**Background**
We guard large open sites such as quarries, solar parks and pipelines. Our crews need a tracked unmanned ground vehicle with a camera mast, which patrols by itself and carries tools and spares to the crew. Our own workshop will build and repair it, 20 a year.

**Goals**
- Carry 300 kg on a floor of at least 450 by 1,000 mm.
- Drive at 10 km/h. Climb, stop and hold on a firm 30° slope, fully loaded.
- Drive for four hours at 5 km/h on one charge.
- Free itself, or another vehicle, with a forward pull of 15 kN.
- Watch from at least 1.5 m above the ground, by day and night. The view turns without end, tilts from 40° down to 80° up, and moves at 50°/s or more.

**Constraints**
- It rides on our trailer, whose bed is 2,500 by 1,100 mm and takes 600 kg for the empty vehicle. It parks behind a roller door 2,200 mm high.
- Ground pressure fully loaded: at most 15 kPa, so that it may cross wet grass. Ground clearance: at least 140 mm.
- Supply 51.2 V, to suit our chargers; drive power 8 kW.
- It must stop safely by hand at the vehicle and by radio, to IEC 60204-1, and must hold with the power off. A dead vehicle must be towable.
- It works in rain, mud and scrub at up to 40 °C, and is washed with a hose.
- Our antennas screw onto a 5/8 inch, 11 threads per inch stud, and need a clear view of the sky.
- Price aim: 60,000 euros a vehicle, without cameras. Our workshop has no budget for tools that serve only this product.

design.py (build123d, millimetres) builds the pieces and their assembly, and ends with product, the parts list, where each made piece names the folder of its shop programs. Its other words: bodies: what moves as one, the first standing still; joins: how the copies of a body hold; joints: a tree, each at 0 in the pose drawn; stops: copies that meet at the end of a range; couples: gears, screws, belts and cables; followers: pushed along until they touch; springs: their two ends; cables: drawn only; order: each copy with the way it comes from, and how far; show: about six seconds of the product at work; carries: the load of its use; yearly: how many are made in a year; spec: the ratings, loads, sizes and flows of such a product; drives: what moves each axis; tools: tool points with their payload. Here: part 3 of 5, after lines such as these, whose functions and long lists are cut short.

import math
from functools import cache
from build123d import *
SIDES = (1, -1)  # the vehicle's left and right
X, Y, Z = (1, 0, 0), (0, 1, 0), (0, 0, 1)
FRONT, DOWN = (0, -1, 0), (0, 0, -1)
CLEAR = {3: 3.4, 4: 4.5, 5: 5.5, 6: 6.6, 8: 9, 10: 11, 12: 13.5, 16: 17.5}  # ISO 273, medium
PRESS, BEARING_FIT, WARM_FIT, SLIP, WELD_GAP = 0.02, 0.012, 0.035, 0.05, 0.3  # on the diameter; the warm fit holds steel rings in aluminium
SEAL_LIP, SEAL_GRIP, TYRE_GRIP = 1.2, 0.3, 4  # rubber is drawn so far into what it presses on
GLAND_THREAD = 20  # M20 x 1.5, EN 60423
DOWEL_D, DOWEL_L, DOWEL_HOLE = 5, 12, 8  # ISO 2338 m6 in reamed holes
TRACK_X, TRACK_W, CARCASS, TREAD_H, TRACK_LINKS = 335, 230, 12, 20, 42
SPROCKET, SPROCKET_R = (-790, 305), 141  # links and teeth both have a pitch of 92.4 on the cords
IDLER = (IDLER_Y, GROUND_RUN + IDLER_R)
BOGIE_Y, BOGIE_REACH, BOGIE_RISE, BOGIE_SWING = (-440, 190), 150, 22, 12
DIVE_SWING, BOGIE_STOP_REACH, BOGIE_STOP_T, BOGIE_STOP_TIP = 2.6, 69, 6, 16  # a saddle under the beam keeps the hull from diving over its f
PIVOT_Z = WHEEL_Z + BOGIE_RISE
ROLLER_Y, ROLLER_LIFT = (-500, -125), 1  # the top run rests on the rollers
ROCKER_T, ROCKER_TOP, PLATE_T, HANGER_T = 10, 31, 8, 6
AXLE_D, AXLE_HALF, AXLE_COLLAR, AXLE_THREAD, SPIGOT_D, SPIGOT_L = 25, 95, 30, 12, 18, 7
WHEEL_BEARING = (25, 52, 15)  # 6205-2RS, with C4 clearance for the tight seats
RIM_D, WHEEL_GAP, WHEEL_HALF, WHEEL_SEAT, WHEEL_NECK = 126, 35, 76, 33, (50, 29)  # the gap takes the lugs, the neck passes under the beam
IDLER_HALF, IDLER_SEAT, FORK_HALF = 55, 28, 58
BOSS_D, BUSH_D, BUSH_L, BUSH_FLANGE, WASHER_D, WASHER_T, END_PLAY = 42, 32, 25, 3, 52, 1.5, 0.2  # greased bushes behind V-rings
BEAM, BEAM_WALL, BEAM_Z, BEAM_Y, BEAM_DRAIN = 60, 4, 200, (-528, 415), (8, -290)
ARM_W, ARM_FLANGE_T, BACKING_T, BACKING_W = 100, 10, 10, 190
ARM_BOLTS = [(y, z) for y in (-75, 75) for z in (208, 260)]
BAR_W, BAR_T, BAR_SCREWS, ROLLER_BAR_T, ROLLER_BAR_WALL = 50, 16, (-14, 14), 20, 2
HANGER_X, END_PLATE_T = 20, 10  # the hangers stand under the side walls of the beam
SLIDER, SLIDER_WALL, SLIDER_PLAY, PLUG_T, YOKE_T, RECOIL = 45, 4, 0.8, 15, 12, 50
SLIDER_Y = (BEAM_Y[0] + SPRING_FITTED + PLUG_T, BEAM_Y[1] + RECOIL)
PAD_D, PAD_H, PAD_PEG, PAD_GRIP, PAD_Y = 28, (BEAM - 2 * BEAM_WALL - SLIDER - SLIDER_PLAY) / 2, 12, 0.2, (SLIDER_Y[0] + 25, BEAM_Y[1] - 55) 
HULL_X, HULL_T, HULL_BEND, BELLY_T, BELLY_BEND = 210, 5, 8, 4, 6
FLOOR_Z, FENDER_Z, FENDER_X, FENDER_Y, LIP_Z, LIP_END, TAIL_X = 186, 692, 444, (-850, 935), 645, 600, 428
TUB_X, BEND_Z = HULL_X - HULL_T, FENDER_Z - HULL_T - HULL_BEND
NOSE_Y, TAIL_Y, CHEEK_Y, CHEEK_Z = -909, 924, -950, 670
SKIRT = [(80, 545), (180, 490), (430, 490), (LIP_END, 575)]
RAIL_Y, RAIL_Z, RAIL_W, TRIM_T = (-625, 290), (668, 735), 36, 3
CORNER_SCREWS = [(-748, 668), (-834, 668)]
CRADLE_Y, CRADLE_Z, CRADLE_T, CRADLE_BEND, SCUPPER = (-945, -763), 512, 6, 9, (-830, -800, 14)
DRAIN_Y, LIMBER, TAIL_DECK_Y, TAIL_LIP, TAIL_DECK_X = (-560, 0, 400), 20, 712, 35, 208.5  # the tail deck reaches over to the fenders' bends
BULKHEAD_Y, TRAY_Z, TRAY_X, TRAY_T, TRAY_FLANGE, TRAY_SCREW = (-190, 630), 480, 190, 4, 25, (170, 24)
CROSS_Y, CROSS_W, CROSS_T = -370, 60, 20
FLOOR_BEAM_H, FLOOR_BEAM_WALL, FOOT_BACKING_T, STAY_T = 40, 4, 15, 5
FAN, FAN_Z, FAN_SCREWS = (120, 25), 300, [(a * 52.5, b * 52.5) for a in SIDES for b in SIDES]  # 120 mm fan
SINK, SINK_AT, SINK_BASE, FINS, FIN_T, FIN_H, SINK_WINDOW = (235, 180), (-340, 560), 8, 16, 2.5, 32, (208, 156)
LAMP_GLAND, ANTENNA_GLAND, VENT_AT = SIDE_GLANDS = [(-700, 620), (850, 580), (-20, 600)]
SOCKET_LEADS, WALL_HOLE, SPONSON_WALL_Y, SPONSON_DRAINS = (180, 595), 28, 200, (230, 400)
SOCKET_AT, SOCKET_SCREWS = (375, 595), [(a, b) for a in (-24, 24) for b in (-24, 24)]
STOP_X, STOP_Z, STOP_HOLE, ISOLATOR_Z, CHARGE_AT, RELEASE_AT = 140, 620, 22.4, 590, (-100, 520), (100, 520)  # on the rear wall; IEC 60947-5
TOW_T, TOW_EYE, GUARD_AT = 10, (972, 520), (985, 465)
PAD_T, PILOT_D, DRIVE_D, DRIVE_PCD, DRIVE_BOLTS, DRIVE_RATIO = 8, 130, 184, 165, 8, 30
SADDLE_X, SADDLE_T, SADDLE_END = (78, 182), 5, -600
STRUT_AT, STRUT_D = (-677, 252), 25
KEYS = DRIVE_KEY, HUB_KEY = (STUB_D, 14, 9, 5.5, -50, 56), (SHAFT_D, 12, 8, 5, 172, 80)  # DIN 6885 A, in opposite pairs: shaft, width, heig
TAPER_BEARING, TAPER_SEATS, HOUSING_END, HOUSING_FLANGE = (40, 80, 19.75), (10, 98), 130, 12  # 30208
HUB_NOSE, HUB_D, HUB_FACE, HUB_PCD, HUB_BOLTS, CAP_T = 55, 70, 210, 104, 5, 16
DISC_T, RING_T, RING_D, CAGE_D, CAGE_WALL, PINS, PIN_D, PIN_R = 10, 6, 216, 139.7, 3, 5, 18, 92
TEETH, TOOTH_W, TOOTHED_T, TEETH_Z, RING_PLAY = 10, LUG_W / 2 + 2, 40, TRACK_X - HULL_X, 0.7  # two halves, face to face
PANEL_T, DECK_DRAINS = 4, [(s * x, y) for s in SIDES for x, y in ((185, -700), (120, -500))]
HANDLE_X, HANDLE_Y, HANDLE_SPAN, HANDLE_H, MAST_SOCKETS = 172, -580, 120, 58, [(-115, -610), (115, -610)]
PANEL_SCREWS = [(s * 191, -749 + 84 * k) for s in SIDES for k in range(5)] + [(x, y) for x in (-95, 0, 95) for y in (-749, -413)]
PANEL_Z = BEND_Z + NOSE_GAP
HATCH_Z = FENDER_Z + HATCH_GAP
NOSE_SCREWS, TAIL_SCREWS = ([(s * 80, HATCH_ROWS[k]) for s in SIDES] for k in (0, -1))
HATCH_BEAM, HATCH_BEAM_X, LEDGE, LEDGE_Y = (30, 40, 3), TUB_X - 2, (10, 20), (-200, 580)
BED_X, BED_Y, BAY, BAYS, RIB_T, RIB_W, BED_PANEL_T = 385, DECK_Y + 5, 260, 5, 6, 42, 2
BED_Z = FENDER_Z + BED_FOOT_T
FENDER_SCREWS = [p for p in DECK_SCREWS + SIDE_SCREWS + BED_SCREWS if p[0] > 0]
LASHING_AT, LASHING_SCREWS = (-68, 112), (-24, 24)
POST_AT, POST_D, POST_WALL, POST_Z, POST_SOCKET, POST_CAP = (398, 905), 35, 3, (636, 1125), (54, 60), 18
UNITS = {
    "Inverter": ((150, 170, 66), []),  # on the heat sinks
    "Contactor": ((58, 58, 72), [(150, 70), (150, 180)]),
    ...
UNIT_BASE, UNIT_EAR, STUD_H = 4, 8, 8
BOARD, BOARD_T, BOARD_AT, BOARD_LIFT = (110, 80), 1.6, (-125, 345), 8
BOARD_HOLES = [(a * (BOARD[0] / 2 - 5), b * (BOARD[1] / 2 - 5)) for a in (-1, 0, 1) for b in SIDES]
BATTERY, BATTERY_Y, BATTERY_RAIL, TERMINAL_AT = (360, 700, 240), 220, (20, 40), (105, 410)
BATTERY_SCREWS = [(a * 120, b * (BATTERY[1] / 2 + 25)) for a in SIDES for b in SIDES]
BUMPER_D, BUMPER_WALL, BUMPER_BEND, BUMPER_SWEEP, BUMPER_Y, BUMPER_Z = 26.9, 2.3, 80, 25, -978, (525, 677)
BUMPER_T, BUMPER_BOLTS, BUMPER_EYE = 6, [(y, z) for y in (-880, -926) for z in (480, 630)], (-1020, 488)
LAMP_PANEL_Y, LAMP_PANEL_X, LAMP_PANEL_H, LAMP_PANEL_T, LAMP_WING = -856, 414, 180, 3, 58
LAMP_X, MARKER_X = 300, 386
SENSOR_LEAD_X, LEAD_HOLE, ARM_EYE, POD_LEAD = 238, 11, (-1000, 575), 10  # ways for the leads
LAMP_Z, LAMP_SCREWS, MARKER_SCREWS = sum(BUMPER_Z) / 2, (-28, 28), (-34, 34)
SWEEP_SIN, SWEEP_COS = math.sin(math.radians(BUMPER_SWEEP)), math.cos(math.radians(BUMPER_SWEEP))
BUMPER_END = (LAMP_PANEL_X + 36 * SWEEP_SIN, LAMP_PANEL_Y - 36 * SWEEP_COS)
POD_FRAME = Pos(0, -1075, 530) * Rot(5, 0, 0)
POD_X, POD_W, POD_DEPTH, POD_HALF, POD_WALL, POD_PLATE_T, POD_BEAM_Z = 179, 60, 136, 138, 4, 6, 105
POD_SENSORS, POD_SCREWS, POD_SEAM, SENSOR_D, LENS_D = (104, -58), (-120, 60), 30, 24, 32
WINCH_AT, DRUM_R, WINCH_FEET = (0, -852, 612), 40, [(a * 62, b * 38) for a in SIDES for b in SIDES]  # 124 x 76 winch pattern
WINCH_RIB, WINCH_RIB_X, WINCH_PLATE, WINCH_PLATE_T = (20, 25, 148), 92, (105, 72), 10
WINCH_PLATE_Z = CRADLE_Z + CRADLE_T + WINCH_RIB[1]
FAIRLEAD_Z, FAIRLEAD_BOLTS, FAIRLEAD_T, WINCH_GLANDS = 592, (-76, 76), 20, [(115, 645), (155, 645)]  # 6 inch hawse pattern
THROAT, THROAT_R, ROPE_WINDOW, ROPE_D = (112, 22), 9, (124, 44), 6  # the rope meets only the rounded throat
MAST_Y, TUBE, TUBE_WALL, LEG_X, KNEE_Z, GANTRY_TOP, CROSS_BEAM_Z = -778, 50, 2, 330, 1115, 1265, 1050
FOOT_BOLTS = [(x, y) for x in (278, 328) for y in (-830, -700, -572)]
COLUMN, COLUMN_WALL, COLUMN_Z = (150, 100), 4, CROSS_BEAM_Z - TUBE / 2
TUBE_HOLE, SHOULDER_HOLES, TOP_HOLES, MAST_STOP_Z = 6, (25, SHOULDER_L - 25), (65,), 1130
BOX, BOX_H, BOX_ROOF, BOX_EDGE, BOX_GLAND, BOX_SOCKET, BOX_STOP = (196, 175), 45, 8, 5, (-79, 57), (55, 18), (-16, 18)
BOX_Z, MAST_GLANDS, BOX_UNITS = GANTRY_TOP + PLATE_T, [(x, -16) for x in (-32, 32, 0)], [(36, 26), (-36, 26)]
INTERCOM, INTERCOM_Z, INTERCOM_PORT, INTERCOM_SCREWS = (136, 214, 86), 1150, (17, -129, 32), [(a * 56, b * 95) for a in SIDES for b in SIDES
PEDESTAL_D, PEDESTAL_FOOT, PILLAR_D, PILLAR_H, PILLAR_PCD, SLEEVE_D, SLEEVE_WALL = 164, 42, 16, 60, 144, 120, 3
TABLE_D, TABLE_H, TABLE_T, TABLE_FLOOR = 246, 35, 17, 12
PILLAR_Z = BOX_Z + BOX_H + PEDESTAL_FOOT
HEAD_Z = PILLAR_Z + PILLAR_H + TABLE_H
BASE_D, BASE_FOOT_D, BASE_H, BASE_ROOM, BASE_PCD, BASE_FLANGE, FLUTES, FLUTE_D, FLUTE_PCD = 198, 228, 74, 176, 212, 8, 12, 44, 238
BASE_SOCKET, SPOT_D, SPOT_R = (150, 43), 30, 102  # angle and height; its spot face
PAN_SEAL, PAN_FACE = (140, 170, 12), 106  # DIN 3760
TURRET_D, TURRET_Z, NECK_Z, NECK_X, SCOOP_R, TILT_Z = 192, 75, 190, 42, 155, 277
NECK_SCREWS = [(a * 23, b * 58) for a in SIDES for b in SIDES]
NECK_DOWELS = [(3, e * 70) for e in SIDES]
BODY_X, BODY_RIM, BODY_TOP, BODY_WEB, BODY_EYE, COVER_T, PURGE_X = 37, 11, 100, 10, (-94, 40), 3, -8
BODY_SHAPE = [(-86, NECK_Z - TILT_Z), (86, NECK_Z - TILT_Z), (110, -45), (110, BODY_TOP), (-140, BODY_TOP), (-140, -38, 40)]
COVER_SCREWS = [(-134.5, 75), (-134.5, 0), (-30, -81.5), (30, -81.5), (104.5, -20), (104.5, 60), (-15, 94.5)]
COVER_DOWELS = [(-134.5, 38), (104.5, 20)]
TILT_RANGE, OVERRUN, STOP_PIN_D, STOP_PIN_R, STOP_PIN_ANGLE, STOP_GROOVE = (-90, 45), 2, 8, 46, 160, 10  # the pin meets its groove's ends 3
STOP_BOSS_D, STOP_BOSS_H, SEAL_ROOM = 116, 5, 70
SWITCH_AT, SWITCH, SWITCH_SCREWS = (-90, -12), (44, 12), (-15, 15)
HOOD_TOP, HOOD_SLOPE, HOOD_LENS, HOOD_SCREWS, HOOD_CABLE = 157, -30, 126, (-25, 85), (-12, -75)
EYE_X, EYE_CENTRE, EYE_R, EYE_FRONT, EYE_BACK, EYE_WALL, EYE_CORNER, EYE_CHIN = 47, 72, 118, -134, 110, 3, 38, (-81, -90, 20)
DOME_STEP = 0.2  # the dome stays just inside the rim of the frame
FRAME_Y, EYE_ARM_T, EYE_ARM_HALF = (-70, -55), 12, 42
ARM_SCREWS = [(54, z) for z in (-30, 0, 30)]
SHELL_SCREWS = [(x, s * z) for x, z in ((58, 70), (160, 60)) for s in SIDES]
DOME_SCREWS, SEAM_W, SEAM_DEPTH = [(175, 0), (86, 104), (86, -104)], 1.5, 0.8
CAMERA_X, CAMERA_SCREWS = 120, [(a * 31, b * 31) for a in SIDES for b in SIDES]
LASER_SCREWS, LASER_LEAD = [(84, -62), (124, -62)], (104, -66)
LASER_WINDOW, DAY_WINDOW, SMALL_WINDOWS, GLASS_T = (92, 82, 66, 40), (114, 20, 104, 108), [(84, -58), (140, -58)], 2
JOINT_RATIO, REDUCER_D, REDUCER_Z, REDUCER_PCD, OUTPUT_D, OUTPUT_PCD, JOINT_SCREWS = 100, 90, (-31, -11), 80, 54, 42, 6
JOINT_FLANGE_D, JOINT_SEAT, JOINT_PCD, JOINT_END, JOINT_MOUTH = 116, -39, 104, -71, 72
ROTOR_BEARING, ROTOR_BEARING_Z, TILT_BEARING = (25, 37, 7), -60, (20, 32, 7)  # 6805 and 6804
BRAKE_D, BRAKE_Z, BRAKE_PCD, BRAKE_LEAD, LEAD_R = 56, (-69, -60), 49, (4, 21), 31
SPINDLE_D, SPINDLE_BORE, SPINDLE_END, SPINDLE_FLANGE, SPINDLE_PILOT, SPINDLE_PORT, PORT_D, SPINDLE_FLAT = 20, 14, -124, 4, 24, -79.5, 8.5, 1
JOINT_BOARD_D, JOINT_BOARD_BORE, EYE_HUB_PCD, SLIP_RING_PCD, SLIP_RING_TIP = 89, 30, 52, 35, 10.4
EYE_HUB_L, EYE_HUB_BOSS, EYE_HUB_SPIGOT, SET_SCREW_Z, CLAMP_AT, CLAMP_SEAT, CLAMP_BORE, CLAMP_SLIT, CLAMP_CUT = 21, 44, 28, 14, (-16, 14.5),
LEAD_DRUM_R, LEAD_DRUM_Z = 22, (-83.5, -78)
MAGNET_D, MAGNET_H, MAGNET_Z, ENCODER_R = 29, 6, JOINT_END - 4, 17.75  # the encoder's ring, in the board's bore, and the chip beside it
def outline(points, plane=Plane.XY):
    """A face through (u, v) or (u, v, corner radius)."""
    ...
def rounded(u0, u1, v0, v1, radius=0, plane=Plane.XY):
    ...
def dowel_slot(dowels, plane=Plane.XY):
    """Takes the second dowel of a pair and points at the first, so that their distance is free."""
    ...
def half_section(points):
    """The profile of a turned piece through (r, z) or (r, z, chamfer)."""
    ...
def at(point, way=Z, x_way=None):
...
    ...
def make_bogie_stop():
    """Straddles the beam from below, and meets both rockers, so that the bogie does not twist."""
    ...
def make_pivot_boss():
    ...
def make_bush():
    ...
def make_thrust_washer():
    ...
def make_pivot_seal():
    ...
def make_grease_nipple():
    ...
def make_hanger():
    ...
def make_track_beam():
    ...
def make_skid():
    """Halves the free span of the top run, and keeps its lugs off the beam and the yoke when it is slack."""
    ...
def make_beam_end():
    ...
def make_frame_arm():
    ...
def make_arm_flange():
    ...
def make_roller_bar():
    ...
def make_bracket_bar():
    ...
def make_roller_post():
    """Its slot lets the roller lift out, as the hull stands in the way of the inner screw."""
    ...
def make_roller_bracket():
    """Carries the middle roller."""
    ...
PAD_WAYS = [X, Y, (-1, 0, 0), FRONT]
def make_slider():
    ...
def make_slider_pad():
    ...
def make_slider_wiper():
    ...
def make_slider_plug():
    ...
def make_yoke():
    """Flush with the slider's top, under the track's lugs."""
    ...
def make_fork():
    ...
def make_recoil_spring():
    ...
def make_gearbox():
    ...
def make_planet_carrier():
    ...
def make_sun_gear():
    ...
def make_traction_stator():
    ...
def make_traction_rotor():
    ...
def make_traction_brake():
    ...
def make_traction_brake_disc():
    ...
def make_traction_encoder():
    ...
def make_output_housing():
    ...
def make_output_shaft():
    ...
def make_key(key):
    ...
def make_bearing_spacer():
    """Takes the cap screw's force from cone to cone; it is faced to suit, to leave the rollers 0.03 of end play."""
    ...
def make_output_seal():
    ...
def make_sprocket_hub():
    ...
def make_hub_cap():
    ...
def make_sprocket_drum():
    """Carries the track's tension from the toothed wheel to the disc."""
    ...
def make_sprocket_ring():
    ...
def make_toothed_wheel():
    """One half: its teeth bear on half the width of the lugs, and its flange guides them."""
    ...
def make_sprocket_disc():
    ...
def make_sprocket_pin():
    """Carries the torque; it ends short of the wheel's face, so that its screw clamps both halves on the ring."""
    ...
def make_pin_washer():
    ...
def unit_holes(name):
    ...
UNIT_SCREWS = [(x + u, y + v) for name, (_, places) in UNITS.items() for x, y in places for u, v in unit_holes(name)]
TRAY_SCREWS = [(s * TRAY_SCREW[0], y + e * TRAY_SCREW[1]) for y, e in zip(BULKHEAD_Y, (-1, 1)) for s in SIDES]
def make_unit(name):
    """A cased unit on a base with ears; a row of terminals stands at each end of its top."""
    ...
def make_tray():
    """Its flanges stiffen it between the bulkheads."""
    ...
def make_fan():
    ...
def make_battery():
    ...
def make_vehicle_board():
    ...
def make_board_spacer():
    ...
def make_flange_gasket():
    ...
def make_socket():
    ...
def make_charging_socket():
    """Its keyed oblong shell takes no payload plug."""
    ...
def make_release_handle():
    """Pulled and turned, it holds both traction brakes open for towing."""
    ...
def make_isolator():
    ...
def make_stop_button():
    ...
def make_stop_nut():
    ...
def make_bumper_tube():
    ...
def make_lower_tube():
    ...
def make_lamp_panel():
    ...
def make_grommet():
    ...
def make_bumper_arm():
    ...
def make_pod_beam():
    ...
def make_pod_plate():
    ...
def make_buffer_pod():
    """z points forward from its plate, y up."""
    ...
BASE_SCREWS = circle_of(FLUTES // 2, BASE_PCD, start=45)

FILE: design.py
@cache
def make_circular_spline():
    low, top = REDUCER_Z
    with BuildPart() as part:
        revolve(half_section([(25.6, low), (REDUCER_D / 2, low, 0.5), (REDUCER_D / 2, top, 0.5), (OUTPUT_D / 2 + SLIP, top), (OUTPUT_D / 2 + SLIP, top - 2), (31.03, top - 2), (31.03, top - 8), (25.6, top - 8)]), Axis.Z)
        holes(circle_of(JOINT_SCREWS, REDUCER_PCD, low), CLEAR[4], top - low)
        holes(circle_of(JOINT_SCREWS, REDUCER_PCD, top), 8, 4.5, DOWN)
    return part.part


@cache
def make_flexspline():
    """With the output flange and the inner ring of the crossed roller bearing."""
    (low, top), bore = REDUCER_Z, SPINDLE_D / 2 + 0.5
    with BuildPart() as part:
        revolve(half_section([(bore, -SPINDLE_FLANGE), (OUTPUT_D / 2, -SPINDLE_FLANGE), (OUTPUT_D / 2, top - 2.03), (31, top - 2.03), (31, top - 7.97), (25.5, top - 7.97), (25.5, low + 1), (24.5, low + 1), (24.5, top - 8), (bore, top - 8)]), Axis.Z)
        holes(circle_of(JOINT_SCREWS, OUTPUT_PCD, -SPINDLE_FLANGE), 4, 13, DOWN)
    return part.part


@cache
def make_wave_generator():
    return ring(ROTOR_BEARING[0] - PRESS, 48.95, -30, -20)


@cache
def make_joint_brake():
    with BuildPart() as part:
        add(ring(32, BRAKE_D, *BRAKE_Z))
        holes([(0, 0, BRAKE_Z[1] - 1.5)], 41, 3, DOWN)
        holes(circle_of(3, BRAKE_PCD, BRAKE_Z[0]), CLEAR[3], 9)
        holes(circle_of(3, BRAKE_PCD, BRAKE_Z[0]), 6, 3.5)
    return part.part


@cache
def make_joint_brake_disc():
    """Its hub holds the bearing's inner ring against the shaft's shoulder."""
    bore, top = (ROTOR_BEARING[0] + SLIP) / 2, BRAKE_Z[1]
    with BuildPart() as part:
        revolve(half_section([(bore, top), (14, top), (14, top - 1.7), (20, top - 1.7), (20, top - 4.3), (14, top - 4.3), (14, top - 7), (bore, top - 7)]), Axis.Z)
    return part.part


@cache
def make_spindle():
    """Turns with the output; the leads run through it."""
    r, bore = (SPINDLE_D - 0.03) / 2, SPINDLE_BORE / 2
    with BuildPart() as part:
        revolve(half_section([(bore, 3), (SPINDLE_PILOT / 2 - SLIP / 2, 3, 0.5), (SPINDLE_PILOT / 2 - SLIP / 2, 0), (OUTPUT_D / 2, 0), (OUTPUT_D / 2, -SPINDLE_FLANGE), ((SPINDLE_D + 1 - SLIP) / 2, -SPINDLE_FLANGE), ((SPINDLE_D + 1 - SLIP) / 2, -11),
                              (r, -13), (r, SPINDLE_END, 0.5), (bore, SPINDLE_END, 1)]), Axis.Z)
        holes(circle_of(JOINT_SCREWS, OUTPUT_PCD), CLEAR[4], SPINDLE_FLANGE, DOWN)
        holes([(r, 0, SPINDLE_PORT)], PORT_D, 6, (-1, 0, 0))
        extrude(rounded(SPINDLE_D / 2 - 1, r + 1, -r, r, plane=Plane.XY.offset(SPINDLE_END)), SPINDLE_FLAT, mode=Mode.SUBTRACT)  # flat for the set screw
    return part.part


def make_lead_bush():
    return ring(6.5, PORT_D + SEAL_GRIP, SPINDLE_BORE / 2 - 1.5, SPINDLE_D / 2 + 1.5)


def make_lead_drum():
    """The camera leads wind on it as the head tilts; its flange keeps them off the board and its plugs."""
    low, top = LEAD_DRUM_Z
    with BuildPart() as part:
        add(ring(SPINDLE_D + 0.3, 2 * LEAD_DRUM_R, low, top))
        extrude(outline([(0, -5), (25, -5), (25, 22), (13, 22), (16, 12), (11, 5), (0, 5)], Plane.XY.offset(low)), top - low, mode=Mode.SUBTRACT)
        add(ring(28, 2 * LEAD_R - 2, top, top + 1.2))
    return part.part


@cache
def make_encoder_magnet():
    return ring(SPINDLE_D + SLIP, MAGNET_D, MAGNET_Z, MAGNET_Z + MAGNET_H)


JOINT_BOARD_HOLES = circle_of(3, REDUCER_PCD + 1, start=-90)


@cache
def make_joint_board():
    with BuildPart() as part:
        add(ring(JOINT_BOARD_BORE, JOINT_BOARD_D, 0, BOARD_T))
        holes(JOINT_BOARD_HOLES, 3.2, BOARD_T)
    return part.part


# Head

BASE_WAY = Vector(X).rotate(Axis.Z, BASE_SOCKET[0])
BASE_SPOT = BASE_WAY * SPOT_R + Vector(0, 0, BASE_SOCKET[1])


def make_head_base():
    r, seat, land, room = BASE_D / 2, PAN_FACE + JOINT_SEAT, PAN_SEAL[0] / 2, BASE_ROOM / 2
    with BuildPart() as part:
        revolve(half_section([(room, 0, 1), (BASE_FOOT_D / 2, 0), (BASE_FOOT_D / 2, BASE_FLANGE), (r, BASE_H), (land, BASE_H), (land, BASE_H + 16, 2), (JOINT_FLANGE_D / 2 + 0.5, BASE_H + 16),
                              (JOINT_FLANGE_D / 2 + 0.5, seat), (REDUCER_D / 2, seat, 0.5), (REDUCER_D / 2, seat - 12), (room, seat - 12)]), Axis.Z)
        holes(circle_of(FLUTES, FLUTE_PCD, BASE_FLANGE, 45), FLUTE_D, BASE_H)
        holes(BASE_SCREWS, CLEAR[6], BASE_FLANGE)
        holes(circle_of(JOINT_SCREWS, JOINT_PCD, seat), 4, 12, DOWN)
        holes([BASE_SPOT], SPOT_D, 12, BASE_WAY)
        holes([BASE_SPOT], GLAND_THREAD, 20, -BASE_WAY)
    return part.part


def make_pan_seal():
    return ring(PAN_SEAL[0] - SEAL_LIP, PAN_SEAL[1] + SEAL_GRIP, TURRET_Z + 1, TURRET_Z + 1 + PAN_SEAL[2])


def make_turret():
    r, seal, floor = TURRET_D / 2, PAN_SEAL[1] / 2, PAN_FACE + EYE_ARM_T
    with BuildPart() as part:
        revolve(half_section([(seal, TURRET_Z, 1), (r, TURRET_Z, 1), (r, NECK_Z), (32, NECK_Z), (32, floor), (SPINDLE_PILOT / 2, floor), (SPINDLE_PILOT / 2, PAN_FACE, 0.5), (80, PAN_FACE), (80, TURRET_Z + 1 + PAN_SEAL[2]), (seal, TURRET_Z + 1 + PAN_SEAL[2])]), Axis.Z)
        for s in SIDES:
            holes([(s * NECK_X, 0, TILT_Z)], 2 * SCOOP_R, r, (s, 0, 0))  # room for the sensor pods
        holes(circle_of(JOINT_SCREWS, OUTPUT_PCD, PAN_FACE), CLEAR[4], EYE_ARM_T)
        holes(level(NECK_SCREWS, NECK_Z), 6, 20, DOWN)
        holes(level(NECK_DOWELS, NECK_Z), DOWEL_D, DOWEL_HOLE, DOWN)
    return part.part


TILT_SEAT = EYE_X + JOINT_SEAT
BODY_ROOM = [(-80, -76, 10), (80, -76, 10), (99, -42, 10), (99, 89, 10), (-129, 89, 10), (-129, -33, 29)]
BODY_FOOT = Plane((0, NECK_Z - TILT_Z, 0), Z, Y)  # the face that stands on the turret

def make_centre_body():
    """In (y, z) about the tilt axis; z of the piece runs across the head."""
    with BuildPart() as part:
        extrude(outline(BODY_SHAPE), BODY_X, both=True)
        extrude(outline(BODY_ROOM, Plane.XY.offset(TILT_SEAT)), BODY_X, mode=Mode.SUBTRACT)
        extrude(outline(BODY_ROOM, Plane.XY.offset(TILT_SEAT - BODY_WEB)), -BODY_X, mode=Mode.SUBTRACT)
        holes([(0, 0, TILT_SEAT)], REDUCER_D, BODY_WEB, DOWN)
        holes([(*BODY_EYE, TILT_SEAT)], 50, BODY_WEB, DOWN)
        holes([*circle_of(JOINT_SCREWS, JOINT_PCD, TILT_SEAT), *[(SWITCH_AT[0], SWITCH_AT[1] + v, TILT_SEAT) for v in SWITCH_SCREWS]], 4, BODY_WEB, DOWN)
        for s in SIDES:
            holes(level(COVER_SCREWS, s * BODY_X), 3, 11, (0, 0, -s))
        holes(level(COVER_DOWELS, -BODY_X), DOWEL_D, DOWEL_L - COVER_T + 2)
        holes([BODY_FOOT.from_local_coords(NECK_DOWELS[0])], DOWEL_D, DOWEL_HOLE, Y)
        extrude(dowel_slot(NECK_DOWELS, BODY_FOOT), DOWEL_HOLE, mode=Mode.SUBTRACT)
        holes([(BODY_SHAPE[4][0], 0, PURGE_X)], 4, BODY_RIM, X)  # purge port for dry gas
        holes([(y, NECK_Z - TILT_Z, x) for x, y in NECK_SCREWS], CLEAR[6], BODY_RIM + 1, Y)
        holes([(y, BODY_TOP, x) for x, y in NECK_SCREWS], 11, BODY_RIM + 1, FRONT)  # for the driver
        holes([(0, NECK_Z - TILT_Z, -17)], 18, BODY_RIM + 1, Y)
        holes([(HOOD_CABLE[1], BODY_TOP, HOOD_CABLE[0])], 9, BODY_RIM + 1, FRONT)
        holes([(y, BODY_TOP, TILT_SEAT - BODY_WEB / 2) for y in HOOD_SCREWS], 4, 14, FRONT)
    return part.part


@cache
def make_small_unit(width):
    """A flat unit on two screws: an Ethernet switch or a terminal strip."""
    size, height = SWITCH
    with BuildPart() as part:
        extrude(rounded(-width / 2, width / 2, -size / 2, size / 2, 3), height)
        holes([(0, v, 0) for v in SWITCH_SCREWS], CLEAR[4], height)
    return part.part


STOP_PIN_AT = circle_of(1, 2 * STOP_PIN_R, start=STOP_PIN_ANGLE)[0][:2]
STOP_ARC = (STOP_PIN_ANGLE + TILT_RANGE[0] - OVERRUN, STOP_PIN_ANGLE + TILT_RANGE[1] + OVERRUN)


def make_drive_cover():
    """The ends of the groove in its boss are the tilt's hard stops."""
    with BuildPart() as part:
        extrude(outline(BODY_SHAPE), COVER_T)
        add(ring(SEAL_ROOM, STOP_BOSS_D, COVER_T, COVER_T + STOP_BOSS_H))
        with BuildSketch(Plane.XY.offset(COVER_T)):
            SlotArc(Edge.make_circle(STOP_PIN_R, start_angle=STOP_ARC[0], end_angle=STOP_ARC[1]), STOP_GROOVE)
        extrude(amount=STOP_BOSS_H, mode=Mode.SUBTRACT)
        holes([(0, 0, 0)], OUTPUT_D + 2, COVER_T)
        holes(level(COVER_SCREWS, 0), CLEAR[3], COVER_T)
    return part.part


def make_bearing_cover():
    bore, outside, width = TILT_BEARING
    with BuildPart() as part:
        extrude(outline(BODY_SHAPE), -COVER_T)
        rounds([(0, 0, 0)], OUTPUT_D, width + 2, DOWN)  # it carries the second V-ring
        holes([(0, 0, 0)], outside - BEARING_FIT, width, DOWN)
        holes([(0, 0, 0)], bore + 7, width + 2, DOWN)
        holes(level(COVER_SCREWS, 0), CLEAR[3], COVER_T, DOWN)
        holes(level(COVER_DOWELS[:1], 0), DOWEL_D, COVER_T, DOWN)
        extrude(dowel_slot(COVER_DOWELS), -COVER_T, mode=Mode.SUBTRACT)
    return part.part


@cache
def make_tilt_seal():
    return ring(OUTPUT_D - SEAL_LIP, 66, BODY_X + COVER_T - EYE_X - SEAL_LIP, -2)


def make_hood():
    r, (back, front), screw_x = BODY_X + COVER_T, (BODY_SHAPE[3][0], BODY_SHAPE[4][0]), TILT_SEAT - BODY_WEB / 2
    slope = Plane((0, HOOD_SLOPE, HOOD_TOP), X, (0, HOOD_TOP - BODY_TOP - 12, back - HOOD_SLOPE))
    with BuildPart() as room:
        extrude(outline([(4 - r, BODY_TOP), (r - 4, BODY_TOP), (r - 4, HOOD_TOP - 4, r - 4.5), (4 - r, HOOD_TOP - 4, r - 4.5)], Plane.XZ.offset(50 - back)), back - front - 66)
        split(bisect_by=slope.offset(-4), keep=Keep.BOTTOM)
        holes([(screw_x, HOOD_SCREWS[0], BODY_TOP)], 15, HOOD_TOP)
    with BuildPart() as part:
        extrude(outline([(-r, BODY_TOP), (r, BODY_TOP), (r, HOOD_TOP, r - 0.5), (-r, HOOD_TOP, r - 0.5)], Plane.XZ.offset(-back)), back - front)
        split(bisect_by=slope, keep=Keep.BOTTOM)
        add(room.part, mode=Mode.SUBTRACT)
        holes([(screw_x, y, BODY_TOP) for y in HOOD_SCREWS], CLEAR[4], 8)
        holes([(screw_x, y, BODY_TOP + 8) for y in HOOD_SCREWS], 8.5, HOOD_TOP)
        holes([(0, front, HOOD_LENS)], 36.3, 18, Y)
        holes([(0, front, HOOD_LENS)], 46.3, 5, Y)
    return part.part


def make_overview_camera():
    with BuildPart() as part:
        rounds([(0, 0, 0)], 46, 3)
        rounds([(0, 0, 0)], 36, 42, DOWN)
    return part.part


def eye_section(y, inset=0):
    """The D section of a sensor pod."""
    with BuildSketch() as sketch:
        with Locations((EYE_CENTRE, 0)):
            Circle(EYE_R - inset)
        split(bisect_by=Plane.YZ.offset(EYE_X + inset))
        fillet(sketch.vertices().group_by(Axis.X)[0], EYE_CORNER - inset)
    return Plane.XZ.offset(-y) * sketch.sketch


def arm_outline(half=EYE_ARM_HALF, plane=Plane.XY):
    """In (y, z) about the tilt axis."""
    return outline([(FRAME_Y[1], -half), (half, -half, 40), (half, half, 40), (FRAME_Y[1], half)], plane)


def eye_arm():
    with BuildPart() as part:
        extrude(arm_outline(), EYE_ARM_T)
        holes([(FRAME_Y[1], z, x - EYE_X) for x, z in ARM_SCREWS], 4, 15, X)
    return part.part


def make_driven_arm():
    with BuildPart() as part:
        add(eye_arm())
        holes([(0, 0, 0)], SPINDLE_PILOT, EYE_ARM_T)
        holes(circle_of(JOINT_SCREWS, OUTPUT_PCD), CLEAR[4], EYE_ARM_T)
        holes([(*STOP_PIN_AT, 0)], STOP_PIN_D, EYE_ARM_T)
    return part.part


def make_far_arm():
    with BuildPart() as part:
        add(eye_arm())
        holes([(0, 0, 0)], EYE_HUB_SPIGOT, EYE_ARM_T)
        holes(circle_of(4, EYE_HUB_PCD, EYE_ARM_T, 45), 4, 9, DOWN)  # blind, as the V-ring runs on the other face
    return part.part


def make_eye_hub():
    """A slit collar grips the spindle once both pods are sighted alike; the set screw on the flat backs it up."""
    r, boss, spigot, (x, z), (low, top) = (SPINDLE_D + PRESS) / 2, EYE_HUB_BOSS / 2, (EYE_HUB_SPIGOT - SLIP) / 2, CLAMP_AT, CLAMP_CUT
    with BuildPart() as part:
        revolve(half_section([(r, -3, 0.5), (spigot, -3, 0.5), (spigot, 0), (32, 0, 0.5), (32, 6, 0.5), (boss, 6), (boss, EYE_HUB_L, 0.5), (r, EYE_HUB_L)]), Axis.Z)
        extrude(rounded(-boss, 0, -boss, boss, plane=Plane.XY.offset(low)), top - low, mode=Mode.SUBTRACT)
        extrude(rounded(-boss, 0, -CLAMP_SLIT / 2, CLAMP_SLIT / 2, plane=Plane.XY.offset(low)), EYE_HUB_L, mode=Mode.SUBTRACT)
        holes([(x, 0, z)], 5, boss, Y)
        holes([(x, 0, z)], CLEAR[5], boss, FRONT)
        holes([(x, -CLAMP_SEAT, z)], CLAMP_BORE, boss, FRONT)
        holes(circle_of(4, EYE_HUB_PCD, start=45), CLEAR[4], 6)
        holes([(boss, 0, SET_SCREW_Z)], 6, 14, (-1, 0, 0))
    return part.part


RIM_SCREW = (EYE_CENTRE + EYE_R, sum(FRAME_Y) / 2, 0)


@cache
def make_eye_frame():
    front, back = FRAME_Y
    with BuildPart() as part:
        extrude(eye_section(back), back - front, dir=FRONT)
        for points, d in (([(CAMERA_X, 0)], 62), ([(CAMERA_X + u, v) for u, v in CAMERA_SCREWS] + DOME_SCREWS, 4), (ARM_SCREWS + SHELL_SCREWS + LASER_SCREWS, CLEAR[4]), ([LASER_LEAD], 14), ([(104, 70)], 44)):
            holes([(x, front, z) for x, z in points], d, back - front, Y)
        holes([RIM_SCREW], 4, 9, (-1, 0, 0))
    return part.part


def eye_shell(s):
    """The front of the pod on side s, before its windows."""
    low, rear, blend = EYE_CHIN
    chin = Plane((0, EYE_FRONT, low), X, (0, EYE_R + low, rear - EYE_FRONT))
    with BuildPart() as room:
        extrude(eye_section(FRAME_Y[0], EYE_WALL), FRAME_Y[0] - EYE_FRONT - 2 * EYE_WALL, dir=FRONT)
        split(bisect_by=chin.offset(EYE_WALL))
        for x, z in SHELL_SCREWS:
            holes([(x + (3 if x > CAMERA_X else -3), FRAME_Y[0], z)], 17, 16, FRONT)
    with BuildPart() as part:
        extrude(eye_section(FRAME_Y[0]), FRAME_Y[0] - EYE_FRONT, dir=FRONT)
        extrude(outline([(0, 2 * EYE_R), (EYE_FRONT, 2 * EYE_R), (EYE_FRONT, low, blend), (2 * rear - EYE_FRONT, -2 * EYE_R - low), (0, -2 * EYE_R)], Plane.YZ), 2 * EYE_R, mode=Mode.INTERSECT)
        add(room.part, mode=Mode.SUBTRACT)
        holes([(x, FRAME_Y[0], z) for x, z in SHELL_SCREWS], 3.3, 13, FRONT)
        if s < 0:
            mirror(about=Plane.YZ, mode=Mode.REPLACE)
    return part.part


PANES = {"Thermal window": (58, 58, 29), "Laser window": (*LASER_WINDOW[2:], LASER_WINDOW[3] / 2), "Day window": (*DAY_WINDOW[2:], 26), "Small window": (28, 28, 14)}


def pane(name, grow=0):
    w, h, radius = PANES[name]
    with BuildSketch() as sketch:
        if w == h:
            Circle(radius + grow)
        elif 2 * radius == h:
            SlotOverall(w + 2 * grow, h + 2 * grow)
        else:
            RectangleRounded(w + 2 * grow, h + 2 * grow, radius + grow)
    return sketch.sketch


def window(name, x, z):
    """An opening with a rebate, in which the pane is bedded."""
    place = across(x, EYE_FRONT, z)
    extrude(place * pane(name, 0.5), -GLASS_T - 1, mode=Mode.SUBTRACT)
    extrude(place * pane(name, -4), -3 * EYE_WALL, mode=Mode.SUBTRACT)


def make_thermal_shell():
    with BuildPart() as part:
        add(eye_shell(-1))
        window("Thermal window", -CAMERA_X, 0)
        window("Laser window", -LASER_WINDOW[0], LASER_WINDOW[1])
    return part.part


def make_day_shell():
    with BuildPart() as part:
        add(eye_shell(1))
        window("Day window", *DAY_WINDOW[:2])
        for point in SMALL_WINDOWS:
            window("Small window", *point)
    return part.part


@cache
def make_window(name):
    with BuildPart() as part:
        extrude(pane(name), GLASS_T)
    return part.part


def dome(inset):
    """Half an ellipsoid behind the pod's frame, flat toward the centre body."""
    with BuildPart() as part:
        with BuildSketch():
            with Locations((EYE_CENTRE, FRAME_Y[1])):
                Ellipse(EYE_R - DOME_STEP - inset, EYE_BACK - FRAME_Y[1] - inset)
                Rectangle(2 * EYE_R, 2 * EYE_R, align=(Align.MAX, Align.MIN), mode=Mode.INTERSECT)
        revolve(axis=Axis((EYE_CENTRE, 0, 0), Y))
        extrude(eye_section(FRAME_Y[1], inset), EYE_BACK - FRAME_Y[1] + 1, dir=Y, mode=Mode.INTERSECT)
    return part.part


@cache
def make_eye_dome():
    back = FRAME_Y[1]
    with BuildPart() as room:
        add(dome(EYE_WALL))
        holes([(x, back, z) for x, z in DOME_SCREWS], 14, 2 * EYE_R, Y)
    with BuildPart() as part:
        add(dome(0))
        add(room.part, mode=Mode.SUBTRACT)
        with BuildSketch():
            with Locations((EYE_CENTRE, back)):
                Rectangle(2 * EYE_R, 2 * EYE_R, align=(Align.MIN, Align.MIN))
                Ellipse(EYE_R - SEAM_DEPTH, EYE_BACK - back - SEAM_DEPTH, mode=Mode.SUBTRACT)
        extrude(amount=SEAM_W / 2, both=True, mode=Mode.SUBTRACT)  # seam
        extrude(arm_outline(EYE_ARM_HALF + 0.5, Plane.YZ.offset(EYE_X)), EYE_WALL, mode=Mode.SUBTRACT)
        holes([(x, back, z) for x, z in DOME_SCREWS], CLEAR[4], 7, Y)
        holes([(x, back + 7, z) for x, z in DOME_SCREWS], 8.5, 2 * EYE_R, Y)
    return part.part


@cache
def make_camera(depth):
    """Its flange lies on the back of the frame; the lens points to z."""
    with BuildPart() as part:
        extrude(rounded(-37, 37, -37, 37, 6), -4)
        extrude(rounded(-26, 26, -26, 26, 5), -depth)
        revolve(half_section([(0, 0), (27, 0), (27, 40), (30, 44), (30, 70), (24, 70), (22, 66), (0, 68)]), Axis.Z)
        holes(level(CAMERA_SCREWS, 0), CLEAR[4], 4, DOWN)
    return part.part


def make_rangefinder():
    with BuildPart() as part:
        extrude(rounded(-132, -68, 54, 96, 10), 46)
        rounds([(u - LASER_WINDOW[0], LASER_WINDOW[1], 46) for u in (-13, 12)], 21, 8)
        holes([(-x, -z, 0) for x, z in LASER_SCREWS], 4, 10)
    return part.part


def make_illuminator():
    with BuildPart() as part:
        extrude(rounded(71, 147, -72, -45, 10), 44)
        rounds(level(SMALL_WINDOWS, 44), 14, 10)
        holes(level(LASER_SCREWS, 0), 4, 10)
    return part.part


# Places that many copies share

def on_track(s, y, z, dx=0):
    return at((s * TRACK_X + dx, y, z), X, Y)


def both_ends(stations, half=0):
    """Two places at each (y, z) of each track, facing -x and +x."""
    return [at((s * TRACK_X + e * half, y, z), (e, 0, 0), Y) for s in SIDES for y, z in stations for e in (-1, 1)]


def plate_pairs(stations, half, thickness):
    return [on_track(s, y, z, dx) for s in SIDES for y, z in stations for dx in (-half - thickness, half)]


def pattern(places, points, way=Z):
    return [place * at(point, way) for place in places for point in points]


def laid(piece, places):
    return [place * piece for place in places]


def fixed(name, places):
    return laid(make_fastener(name), places)


HOME = [Location()]
PIVOTS = [(y, PIVOT_Z) for y in BOGIE_Y]
BEARINGS = both_ends(WHEELS, WHEEL_SEAT) + both_ends([IDLER], IDLER_SEAT)
DRIVES = [outward(s, HULL_X, *SPROCKET) for s in SIDES]
SHAFTS = [outward(s, HULL_X, *SPROCKET, PIN_PHASE) for s in SIDES]
KEY_PLACES = [shaft * Rot(0, 0, turn) for shaft in SHAFTS for turn in (0, 180)]
PIN_ENDS = pattern(SHAFTS, circle_of(PINS, 2 * PIN_R, TEETH_Z - TOOTHED_T), DOWN)
SLIDERS = [at((s * TRACK_X, SLIDER_Y[0], BEAM_Z), Y, X) for s in SIDES]
TAPERS = [place for drive in DRIVES for place in (drive * at((0, 0, TAPER_SEATS[0]), DOWN), drive * Pos(0, 0, TAPER_SEATS[1]))]
TRAY_TOP = TRAY_Z + TRAY_T
SPONSON_X = (FENDER_X - HULL_T + HULL_X) / 2
SOCKETS = [across(s * SPONSON_X, SKIRT[0][0] + 6, SOCKET_AT[1]) for s in SIDES]
FAN_AT = across(0, BOGIE_Y[0], FAN_Z)
INVERTERS = [at((s * HULL_X, *SINK_AT), (-s, 0, 0), (0, 0, s)) for s in SIDES]
CHARGE, ISOLATOR, RELEASE = REAR = [at((x, TAIL_Y, z), Y, X) for x, z in (CHARGE_AT, (0, ISOLATOR_Z), RELEASE_AT)]
STOPS = [*[at((s * STOP_X, TAIL_Y, STOP_Z), Y) for s in SIDES], at((0, MAST_Y + COLUMN[1] / 2, MAST_STOP_Z), Y), across(BOX_STOP[0], MAST_Y - BOX[1] / 2, BOX_Z + BOX_STOP[1])]
BED_ENDS = [across(BED_X, BED_Y + RIB_T, BED_Z), at((-BED_X, BED_Y, BED_Z), Y, (-1, 0, 0))]
LASHINGS = [across(s * (BED_X + LASHING_AT[0]), BED_Y, BED_Z + LASHING_AT[1]) for s in SIDES]
LAMPS = [across(s * LAMP_X, LAMP_PANEL_Y, LAMP_Z) for s in SIDES]
MARKERS = [across(s * MARKER_X, LAMP_PANEL_Y, LAMP_Z) for s in SIDES]
PODS = [POD_FRAME * across(s * POD_X, 0, 0) for s in SIDES]
FAIRLEAD = across(0, CRADLE_Y[0], FAIRLEAD_Z)
LIP_AT = (0, CRADLE_Y[0] - FAIRLEAD_T + THROAT_R, FAIRLEAD_Z - (THROAT[1] - ROPE_D) / 2)
ROPE_AT = (0, *[v - THROAT_R - ROPE_D / 2 for v in LIP_AT[1:]])  # the rope lies on the lip and hangs from it
HOOK_AT = (*ROPE_AT[:2], FAIRLEAD_Z - 38)
PANEL_TOP = PANEL_Z + PANEL_T
MAST, HEAD = Pos(0, MAST_Y, 0), Pos(0, MAST_Y, HEAD_Z)
TABLE_Z = PILLAR_Z + PILLAR_H
SLIP_RING = MAST * Pos(0, 0, TABLE_Z + TABLE_FLOOR)
INTERCOM_AT = across(0, MAST_Y - COLUMN[1] / 2, INTERCOM_Z)
TILT = HEAD * Pos(0, 0, TILT_Z)
BODY = TILT * at((0, 0, 0), X, Y)
JOINTS = [HEAD * Pos(0, 0, PAN_FACE), BODY * Pos(0, 0, EYE_X)]
HEAD_SWITCH = BODY * at((*SWITCH_AT, TILT_SEAT - BODY_WEB), DOWN, X)
BOX_SWITCH, BOX_STRIP = [MAST * Pos(x, y, BOX_Z) for x, y in BOX_UNITS]
JOINT_BOARDS = [joint * at((0, 0, JOINT_END), DOWN, X) for joint in JOINTS]
EYES = [TILT, TILT * Rot(0, 180, 0)]
FAR_ARM = TILT * at((-EYE_X, 0, 0), (-1, 0, 0), Y)
EYE_HUB = FAR_ARM * Pos(0, 0, EYE_ARM_T)
CAMERAS = [eye * across(CAMERA_X, FRAME_Y[1], 0) for eye in EYES]
GLASS_Y = EYE_FRONT + GLASS_T + 1
BOX_TOP, BOX_FRONT = MAST * Pos(*BOX_GLAND, BOX_Z + BOX_H), MAST * across(BOX_SOCKET[0], -BOX[1] / 2, BOX_Z + BOX_SOCKET[1])
GLANDS = [
    *[outward(s, HULL_X, *point) for s in SIDES for point in (LAMP_GLAND, ANTENNA_GLAND)],
    *[at((x, CRADLE_Y[1], z), Y) for x, z in WINCH_GLANDS],
    BOX_TOP, BOX_FRONT,
    *[MAST * Pos(x, y, BOX_Z) for x, y in MAST_GLANDS],
]
MAST_PORTS = [*[at((x, y, PANEL_TOP), Z, FRONT) for x, y in MAST_SOCKETS], HEAD * at(BASE_SPOT, BASE_WAY, DOWN)]


def unit(name):
    return laid(make_unit(name), [Pos(x, y, TRAY_TOP) for x, y in UNITS[name][1]])


if __name__ == "__main__":
    assembly = Compound(children=[
        Location() * make_hull_side_left(),  # Hull side left-1
        Location() * make_hull_side_right(),  # Hull side right-1
        Location() * make_belly(),  # Belly-1
        Location() * make_winch_cradle(),  # Winch cradle-1
        *[at((s * WINCH_RIB_X, WINCH_AT[1], WINCH_PLATE_Z - WINCH_RIB[1] / 2), Y, X) * make_winch_rib() for s in SIDES],  # Winch rib
        *[Pos(0, y, FLOOR_Z + BELLY_T) * Rot(0, 0, turn) * make_bulkhead() for y, turn in zip(BULKHEAD_Y, (0, 180))],  # Bulkhead
        at((0, CROSS_Y, FENDER_Z - CROSS_T / 2), X, Y) * make_cross_member(),  # Cross member-1
        Pos(0, 0, BEND_Z - PANEL_T) * make_nose_frame(),  # Nose frame-1
        *fixed("Nose nut", pattern(HOME, level(PANEL_SCREWS, BEND_Z - PANEL_T), DOWN)),  # Nose nut
        *[upright(s, x, SADDLE_T) * make_drive_saddle() for s in SIDES for x in SADDLE_X],  # Drive saddle
        FAN_AT * Pos(0, 0, -BELLY_T) * make_fan_bracket(),  # Fan bracket-1
        *[at((s * HULL_X, *SINK_AT), Z, (0, -s, 0)) * make_heat_sink() for s in SIDES],  # Heat sink
        *[at((s * (TUB_X - LEDGE[0] / 2), LEDGE_Y[0], HATCH_Z - HATCH_BEAM[1] - LEDGE[1] / 2), Y, X) * make_hatch_ledge() for s in SIDES],  # Hatch ledge
        *[upright(s, HULL_X, TOW_T) * make_tow_plate() for s in SIDES],  # Tow plate
        at((0, *GUARD_AT), X) * make_guard_tube(),  # Guard tube-1
        *[at((BACKING_T - TUB_X, y, FLOOR_Z + BELLY_T + FLOOR_BEAM_H / 2), X, Y) * make_floor_beam() for y in BOGIE_Y],  # Floor beam
        *[Pos(s * SPONSON_X, 0, 0) * make_sponson() for s in SIDES],  # Sponson
        *[across(s * SPONSON_X, SPONSON_WALL_Y + BELLY_T, 0) * make_sponson_wall() for s in SIDES],  # Sponson wall
        *[upright(s, FENDER_X - HULL_T, HULL_T) * make_skirt() for s in SIDES],  # Skirt
        *[upright(s, TUB_X - PAD_T, PAD_T) * make_drive_pad() for s in SIDES],  # Drive pad
        at((0, *STRUT_AT), X) * make_drive_strut(),  # Drive strut-1
        *fixed("Strut bolt", [outward(s, HULL_X, *STRUT_AT) for s in SIDES]),  # Strut bolt
        *[upright(s, TUB_X - BACKING_T, BACKING_T, y) * make_arm_backing() for s in SIDES for y in BOGIE_Y],  # Arm backing
        *[Pos(s * (FOOT_BOLTS[0][0] + FOOT_BOLTS[-1][0]) / 2, 0, FENDER_Z - HULL_T - FOOT_BACKING_T) * make_foot_backing() for s in SIDES],  # Foot backing
        *[at((0, BATTERY_Y + y, FLOOR_Z + BELLY_T + BATTERY_RAIL[1] / 2), X, Y) * make_battery_rail() for x, y in BATTERY_SCREWS if x > 0],  # Battery rail
        *[at((s * POST_AT[0], POST_AT[1], FENDER_Z - HULL_T - POST_SOCKET[1]), Z, (s, 0, 0)) * make_post_socket() for s in SIDES],  # Post socket
        *[at((0, POST_AT[1], 0), (0, -s, 0), (s, 0, 0)) * make_post_web() for s in SIDES],  # Post web
        *[upright(s, POST_AT[0] - STAY_T / 2, STAY_T) * make_post_stay() for s in SIDES],  # Post stay
        Location() * make_side_rail_left(),  # Side rail left-1
        Location() * make_side_rail_right(),  # Side rail right-1
        *[upright(s, FENDER_X, TRIM_T) * make_corner_plate() for s in SIDES],  # Corner plate
        *fixed("Corner screw", [outward(s, FENDER_X + TRIM_T, y, z) for s in SIDES for y, z in CORNER_SCREWS]),  # Corner screw
        *fixed("Fender nut", [at((s * x, y, FENDER_Z - HULL_T), DOWN) for s in SIDES for x, y in FENDER_SCREWS] + [outward(-s, HULL_T - FENDER_X, y, z) for s in SIDES for y, z in CORNER_SCREWS]),  # Fender nut
        *fixed("Fender nut", pattern(HOME, level(TAIL_SCREWS, FENDER_Z - BELLY_T), DOWN)),  # Fender nut
        *fixed("Hull nut", pattern(SOCKETS + REAR, level(SOCKET_SCREWS, -BELLY_T), DOWN) + pattern(HOME, level(TRAY_SCREWS, TRAY_Z - BELLY_T), DOWN)),  # Hull nut
        *laid(make_gland(), GLANDS),  # Gland
        *[outward(s, HULL_X, *VENT_AT) * make_vent() for s in SIDES],  # Vent
        *[at((0, y, FLOOR_Z), DOWN) * make_drain_plug() for y in DRAIN_Y],  # Drain plug
        *[outward(-s, -TUB_X, *SOCKET_LEADS) * make_wall_grommet() for s in SIDES],  # Wall grommet

        *[on_track(s, 0, 0) * make_track() for s in SIDES],  # Track
        *[at((s * TRACK_X, BEAM_Y[0], BEAM_Z), Y, X) * make_track_beam() for s in SIDES],  # Track beam
        *[across(s * TRACK_X, BEAM_Y[0], BEAM_Z) * make_beam_end() for s in SIDES],  # Beam end
        *[Pos(s * TRACK_X, 0, 0) * make_skid() for s in SIDES],  # Skid
        *[across(s * TRACK_X, BOGIE_Y[0] - BOGIE_STOP_REACH + BOGIE_STOP_T / 2, BEAM_Z) * make_bogie_stop() for s in SIDES],  # Bogie stop
        *[outward(s, HULL_X + ARM_FLANGE_T, y, BEAM_Z) * make_frame_arm() for s in SIDES for y in BOGIE_Y],  # Frame arm
        *[upright(s, HULL_X, ARM_FLANGE_T, y) * make_arm_flange() for s in SIDES for y in BOGIE_Y],  # Arm flange
        *fixed("Frame bolt", [at((s * (TUB_X - BACKING_T), y + u, z), (-s, 0, 0)) for s in SIDES for y in BOGIE_Y for u, z in ARM_BOLTS]),  # Frame bolt
        *laid(make_hanger(), plate_pairs(PIVOTS, HANGER_X, HANGER_T)),  # Hanger
        *[on_track(s, *p) * make_pivot_boss() for s in SIDES for p in PIVOTS],  # Pivot boss
        *laid(make_bush(), both_ends(PIVOTS)),  # Bush
        *laid(make_pivot_seal(), both_ends(PIVOTS)),  # Pivot seal
        *laid(make_thrust_washer(), both_ends(PIVOTS)),  # Thrust washer
        *[at((s * TRACK_X, y, z - BOSS_D / 2), DOWN) * make_grease_nipple() for s in SIDES for y, z in PIVOTS],  # Grease nipple
        *[on_track(s, *p) * make_pivot_shaft() for s in SIDES for p in PIVOTS],  # Pivot shaft

        *laid(make_rocker(), plate_pairs(PIVOTS, AXLE_HALF, ROCKER_T)),  # Rocker
        *[on_track(s, ROLLER_Y[0], BAR_Z[0], -AXLE_HALF) * make_roller_bar() for s in SIDES],  # Roller bar
        *[on_track(s, ROLLER_Y[1], BAR_Z[1]) * make_bracket_bar() for s in SIDES],  # Bracket bar
        *laid(make_roller_post(), plate_pairs(ROLLERS[:1], AXLE_HALF, PLATE_T)),  # Roller post
        *laid(make_roller_bracket(), plate_pairs(ROLLERS[1:], AXLE_HALF, PLATE_T)),  # Roller bracket
        *fixed("Bracket screw", pattern(both_ends([(ROLLER_Y[1], BAR_Z[1])], AXLE_HALF + PLATE_T), [(u, 0, 0) for u in BAR_SCREWS])),  # Bracket screw
        *[on_track(s, *p) * make_wheel_spool() for s in SIDES for p in WHEELS],  # Wheel spool
        *laid(make_tyre(), both_ends(WHEELS)),  # Tyre
        *[on_track(s, *p) * make_wheel_axle() for s in SIDES for p in WHEELS],  # Wheel axle
        *laid(make_wheel_spacer(), both_ends(WHEELS)),  # Wheel spacer
        *laid(make_inner_ring(*WHEEL_BEARING), BEARINGS),  # Wheel bearing inner
        *laid(make_outer_ring(*WHEEL_BEARING), BEARINGS),  # Wheel bearing outer
        *fixed("Axle screw", both_ends(ROAD_WHEELS + PIVOTS, AXLE_HALF + ROCKER_T) + both_ends(ROLLERS, AXLE_HALF + PLATE_T) + both_ends([IDLER], FORK_HALF + PLATE_T)),  # Axle screw
        *[on_track(s, *IDLER) * make_idler_spool() for s in SIDES],  # Idler spool
        *[on_track(s, *IDLER) * make_idler_axle() for s in SIDES],  # Idler axle
        *laid(make_idler_spacer(), both_ends([IDLER])),  # Idler spacer
        *laid(make_fork(), plate_pairs([IDLER], FORK_HALF, PLATE_T)),  # Fork
        *[across(s * TRACK_X, SLIDER_Y[1] + YOKE_T, BEAM_Z) * make_yoke() for s in SIDES],  # Yoke
        *laid(make_slider(), SLIDERS),  # Slider
        *[slider * at(Vector(way) * SLIDER / 2 + (0, 0, y - SLIDER_Y[0]), way) * make_slider_pad() for slider in SLIDERS for way in PAD_WAYS for y in PAD_Y],  # Slider pad
        *[across(s * TRACK_X, BEAM_Y[1] - 2, BEAM_Z) * make_slider_wiper() for s in SIDES],  # Slider wiper
        *[across(s * TRACK_X, SLIDER_Y[0], BEAM_Z) * make_slider_plug() for s in SIDES],  # Slider plug
        *[at((s * TRACK_X, BEAM_Y[0], BEAM_Z), Y) * make_recoil_spring() for s in SIDES],  # Recoil spring
        *fixed("Tension rod", [at((s * TRACK_X, SLIDER_Y[0] + 6, BEAM_Z), Y) for s in SIDES]),  # Tension rod
        *fixed("Tension nut", [across(s * TRACK_X, BEAM_Y[0] - END_PLATE_T, BEAM_Z) for s in SIDES]),  # Tension nut
        *fixed("Lock nut", [across(s * TRACK_X, BEAM_Y[0] - END_PLATE_T - 14.8, BEAM_Z) for s in SIDES]),  # Lock nut

        *laid(make_gearbox(), DRIVES),  # Gearbox
        *laid(make_planet_carrier(), SHAFTS),  # Planet carrier
        *laid(make_sun_gear(), DRIVES),  # Sun gear
        *laid(make_traction_stator(), DRIVES),  # Traction stator
        *laid(make_traction_rotor(), DRIVES),  # Traction rotor
        *laid(make_traction_brake(), DRIVES),  # Traction brake
        *laid(make_traction_brake_disc(), DRIVES),  # Traction brake disc
        *laid(make_traction_encoder(), DRIVES),  # Traction encoder
        *laid(make_output_housing(), DRIVES),  # Output housing
        *fixed("Drive bolt", pattern(DRIVES, circle_of(DRIVE_BOLTS, DRIVE_PCD, HOUSING_FLANGE))),  # Drive bolt
        *laid(make_inner_ring(*TAPER_BEARING), TAPERS),  # Output bearing cone
        *laid(make_outer_ring(*TAPER_BEARING), TAPERS),  # Output bearing cup
        *laid(make_output_seal(), DRIVES),  # Output seal
        *laid(make_output_shaft(), SHAFTS),  # Output shaft
        *laid(make_bearing_spacer(), SHAFTS),  # Bearing spacer
        *laid(make_key(DRIVE_KEY), KEY_PLACES),  # Drive key
        *laid(make_key(HUB_KEY), KEY_PLACES),  # Hub key
        *laid(make_sprocket_hub(), SHAFTS),  # Sprocket hub
        *[shaft * Pos(0, 0, HUB_FACE + DISC_T) * make_hub_cap() for shaft in SHAFTS],  # Hub cap
        *fixed("Cap screw", pattern(SHAFTS, [(0, 0, HUB_FACE + DISC_T + 6)])),  # Cap screw
        *[shaft * Pos(0, 0, HUB_FACE) * make_sprocket_disc() for shaft in SHAFTS],  # Sprocket disc
        *laid(make_sprocket_drum(), SHAFTS),  # Sprocket drum
        *[shaft * Pos(0, 0, TEETH_Z + TOOTHED_T) * make_sprocket_ring() for shaft in SHAFTS],  # Sprocket ring
        *[shaft * Pos(0, 0, TEETH_Z) * Rot(turn, 0, 0) * make_toothed_wheel() for shaft in SHAFTS for turn in (0, 180)],  # Toothed wheel
        *laid(make_sprocket_pin(), pattern(SHAFTS, circle_of(PINS, 2 * PIN_R))),  # Sprocket pin
        *laid(make_pin_washer(), PIN_ENDS),  # Pin washer
        *fixed("Pin screw", pattern(PIN_ENDS, [(0, 0, 3)])),  # Pin screw
        *fixed("Sprocket bolt", pattern(SHAFTS, circle_of(HUB_BOLTS, HUB_PCD, HUB_FACE + DISC_T))),  # Sprocket bolt

        Pos(0, BATTERY_Y, FLOOR_Z + BELLY_T + BATTERY_RAIL[1]) * make_battery(),  # Battery-1
        *fixed("Battery screw", [Pos(x, BATTERY_Y + y, FLOOR_Z + BELLY_T + BATTERY_RAIL[1] + 6) for x, y in BATTERY_SCREWS]),  # Battery screw
        FAN_AT * make_fan(),  # Fan-1
        *fixed("Fan screw", pattern([FAN_AT], level(FAN_SCREWS, FAN[1]))),  # Fan screw
        Pos(0, 0, TRAY_Z) * make_tray(),  # Tray-1
        *fixed("Tray screw", pattern(HOME, level(TRAY_SCREWS, TRAY_TOP))),  # Tray screw
        *laid(make_unit("Inverter"), INVERTERS),  # Inverter
        *fixed("Inverter screw", pattern(INVERTERS, level(unit_holes("Inverter"), UNIT_BASE))),  # Inverter screw
        *unit("Contactor"),  # Contactor
        *unit("Fuse"),  # Fuse
        *unit("Minus bar"),  # Minus bar
        *unit("Winch contactor"),  # Winch contactor
        *unit("Socket relay"),  # Socket relay
        *unit("Precharge unit"),  # Precharge unit
        *unit("Converter 24 V"),  # Converter 24 V
        *unit("Converter 12 V"),  # Converter 12 V
        *unit("Safety relay"),  # Safety relay
        *unit("Computer"),  # Computer
        *unit("Radio"),  # Radio
        *unit("Network switch"),  # Network switch
        *fixed("Unit screw", pattern(HOME, level(UNIT_SCREWS, TRAY_TOP + UNIT_BASE))),  # Unit screw
        Pos(*BOARD_AT, TRAY_TOP + BOARD_LIFT) * make_vehicle_board(),  # Vehicle board-1
        *laid(make_board_spacer(), pattern([Pos(*BOARD_AT)], level(BOARD_HOLES, TRAY_TOP))),  # Board spacer
        *fixed("Board screw", pattern([Pos(*BOARD_AT)], level(BOARD_HOLES, TRAY_TOP + BOARD_LIFT + BOARD_T))),  # Board screw
        *laid(make_flange_gasket(), SOCKETS + REAR),  # Flange gasket
        ISOLATOR * make_isolator(),  # Isolator-1
        RELEASE * make_release_handle(),  # Release handle-1
        *fixed("Isolator screw", pattern([ISOLATOR, RELEASE], level(SOCKET_SCREWS, 6))),  # Isolator screw
        *laid(make_stop_button(), STOPS),  # Stop button
        *laid(make_stop_nut(), STOPS),  # Stop nut
        *laid(make_socket(), SOCKETS),  # Socket
        CHARGE * make_charging_socket(),  # Charging socket-1
        *fixed("Socket screw", pattern([*SOCKETS, CHARGE], level(SOCKET_SCREWS, 6))),  # Socket screw

        Pos(0, BUMPER_Y, BUMPER_Z[1]) * make_bumper_tube(),  # Bumper tube-1
        *[at((s * BUMPER_END[0], BUMPER_END[1], BUMPER_Z[0]), (-s * SWEEP_COS, -SWEEP_SIN, 0), (s * SWEEP_SIN, -SWEEP_COS, 0)) * make_lower_tube() for s in SIDES],  # Lower tube
        *[Pos(0, LAMP_PANEL_Y, LAMP_Z) * Rot(0, turn, 0) * make_lamp_panel() for turn in (0, 180)],  # Lamp panel
        *laid(make_grommet(), [across(s * SENSOR_LEAD_X, LAMP_PANEL_Y, LAMP_Z) for s in SIDES] + pattern(PODS, [(0, POD_LEAD, -POD_PLATE_T)], DOWN) + [outward(s, HULL_X + BUMPER_T, *ARM_EYE) for s in SIDES]),  # Grommet
        *[upright(s, HULL_X, BUMPER_T) * make_bumper_arm() for s in SIDES],  # Bumper arm
        POD_FRAME * at((-HULL_X, POD_PLATE_T + TUBE / 2, POD_BEAM_Z), X, Y) * make_pod_beam(),  # Pod beam-1
        *[pod * place * make_pod_plate() for pod, place in zip(PODS, (Pos(0, 0, -POD_PLATE_T), Rot(0, 180, 0)))],  # Pod plate
        *fixed("Bumper bolt", [outward(s, HULL_X + BUMPER_T, y, z) for s in SIDES for y, z in BUMPER_BOLTS]),  # Bumper bolt
        *fixed("Bumper nut", [at((s * TUB_X, y, z), (-s, 0, 0), Z) for s in SIDES for y, z in BUMPER_BOLTS]),  # Bumper nut
        *laid(make_buffer_pod(), PODS),  # Buffer pod
        *fixed("Pod insert", pattern(PODS, [(0, v, 0) for v in POD_SCREWS], DOWN)),  # Pod insert
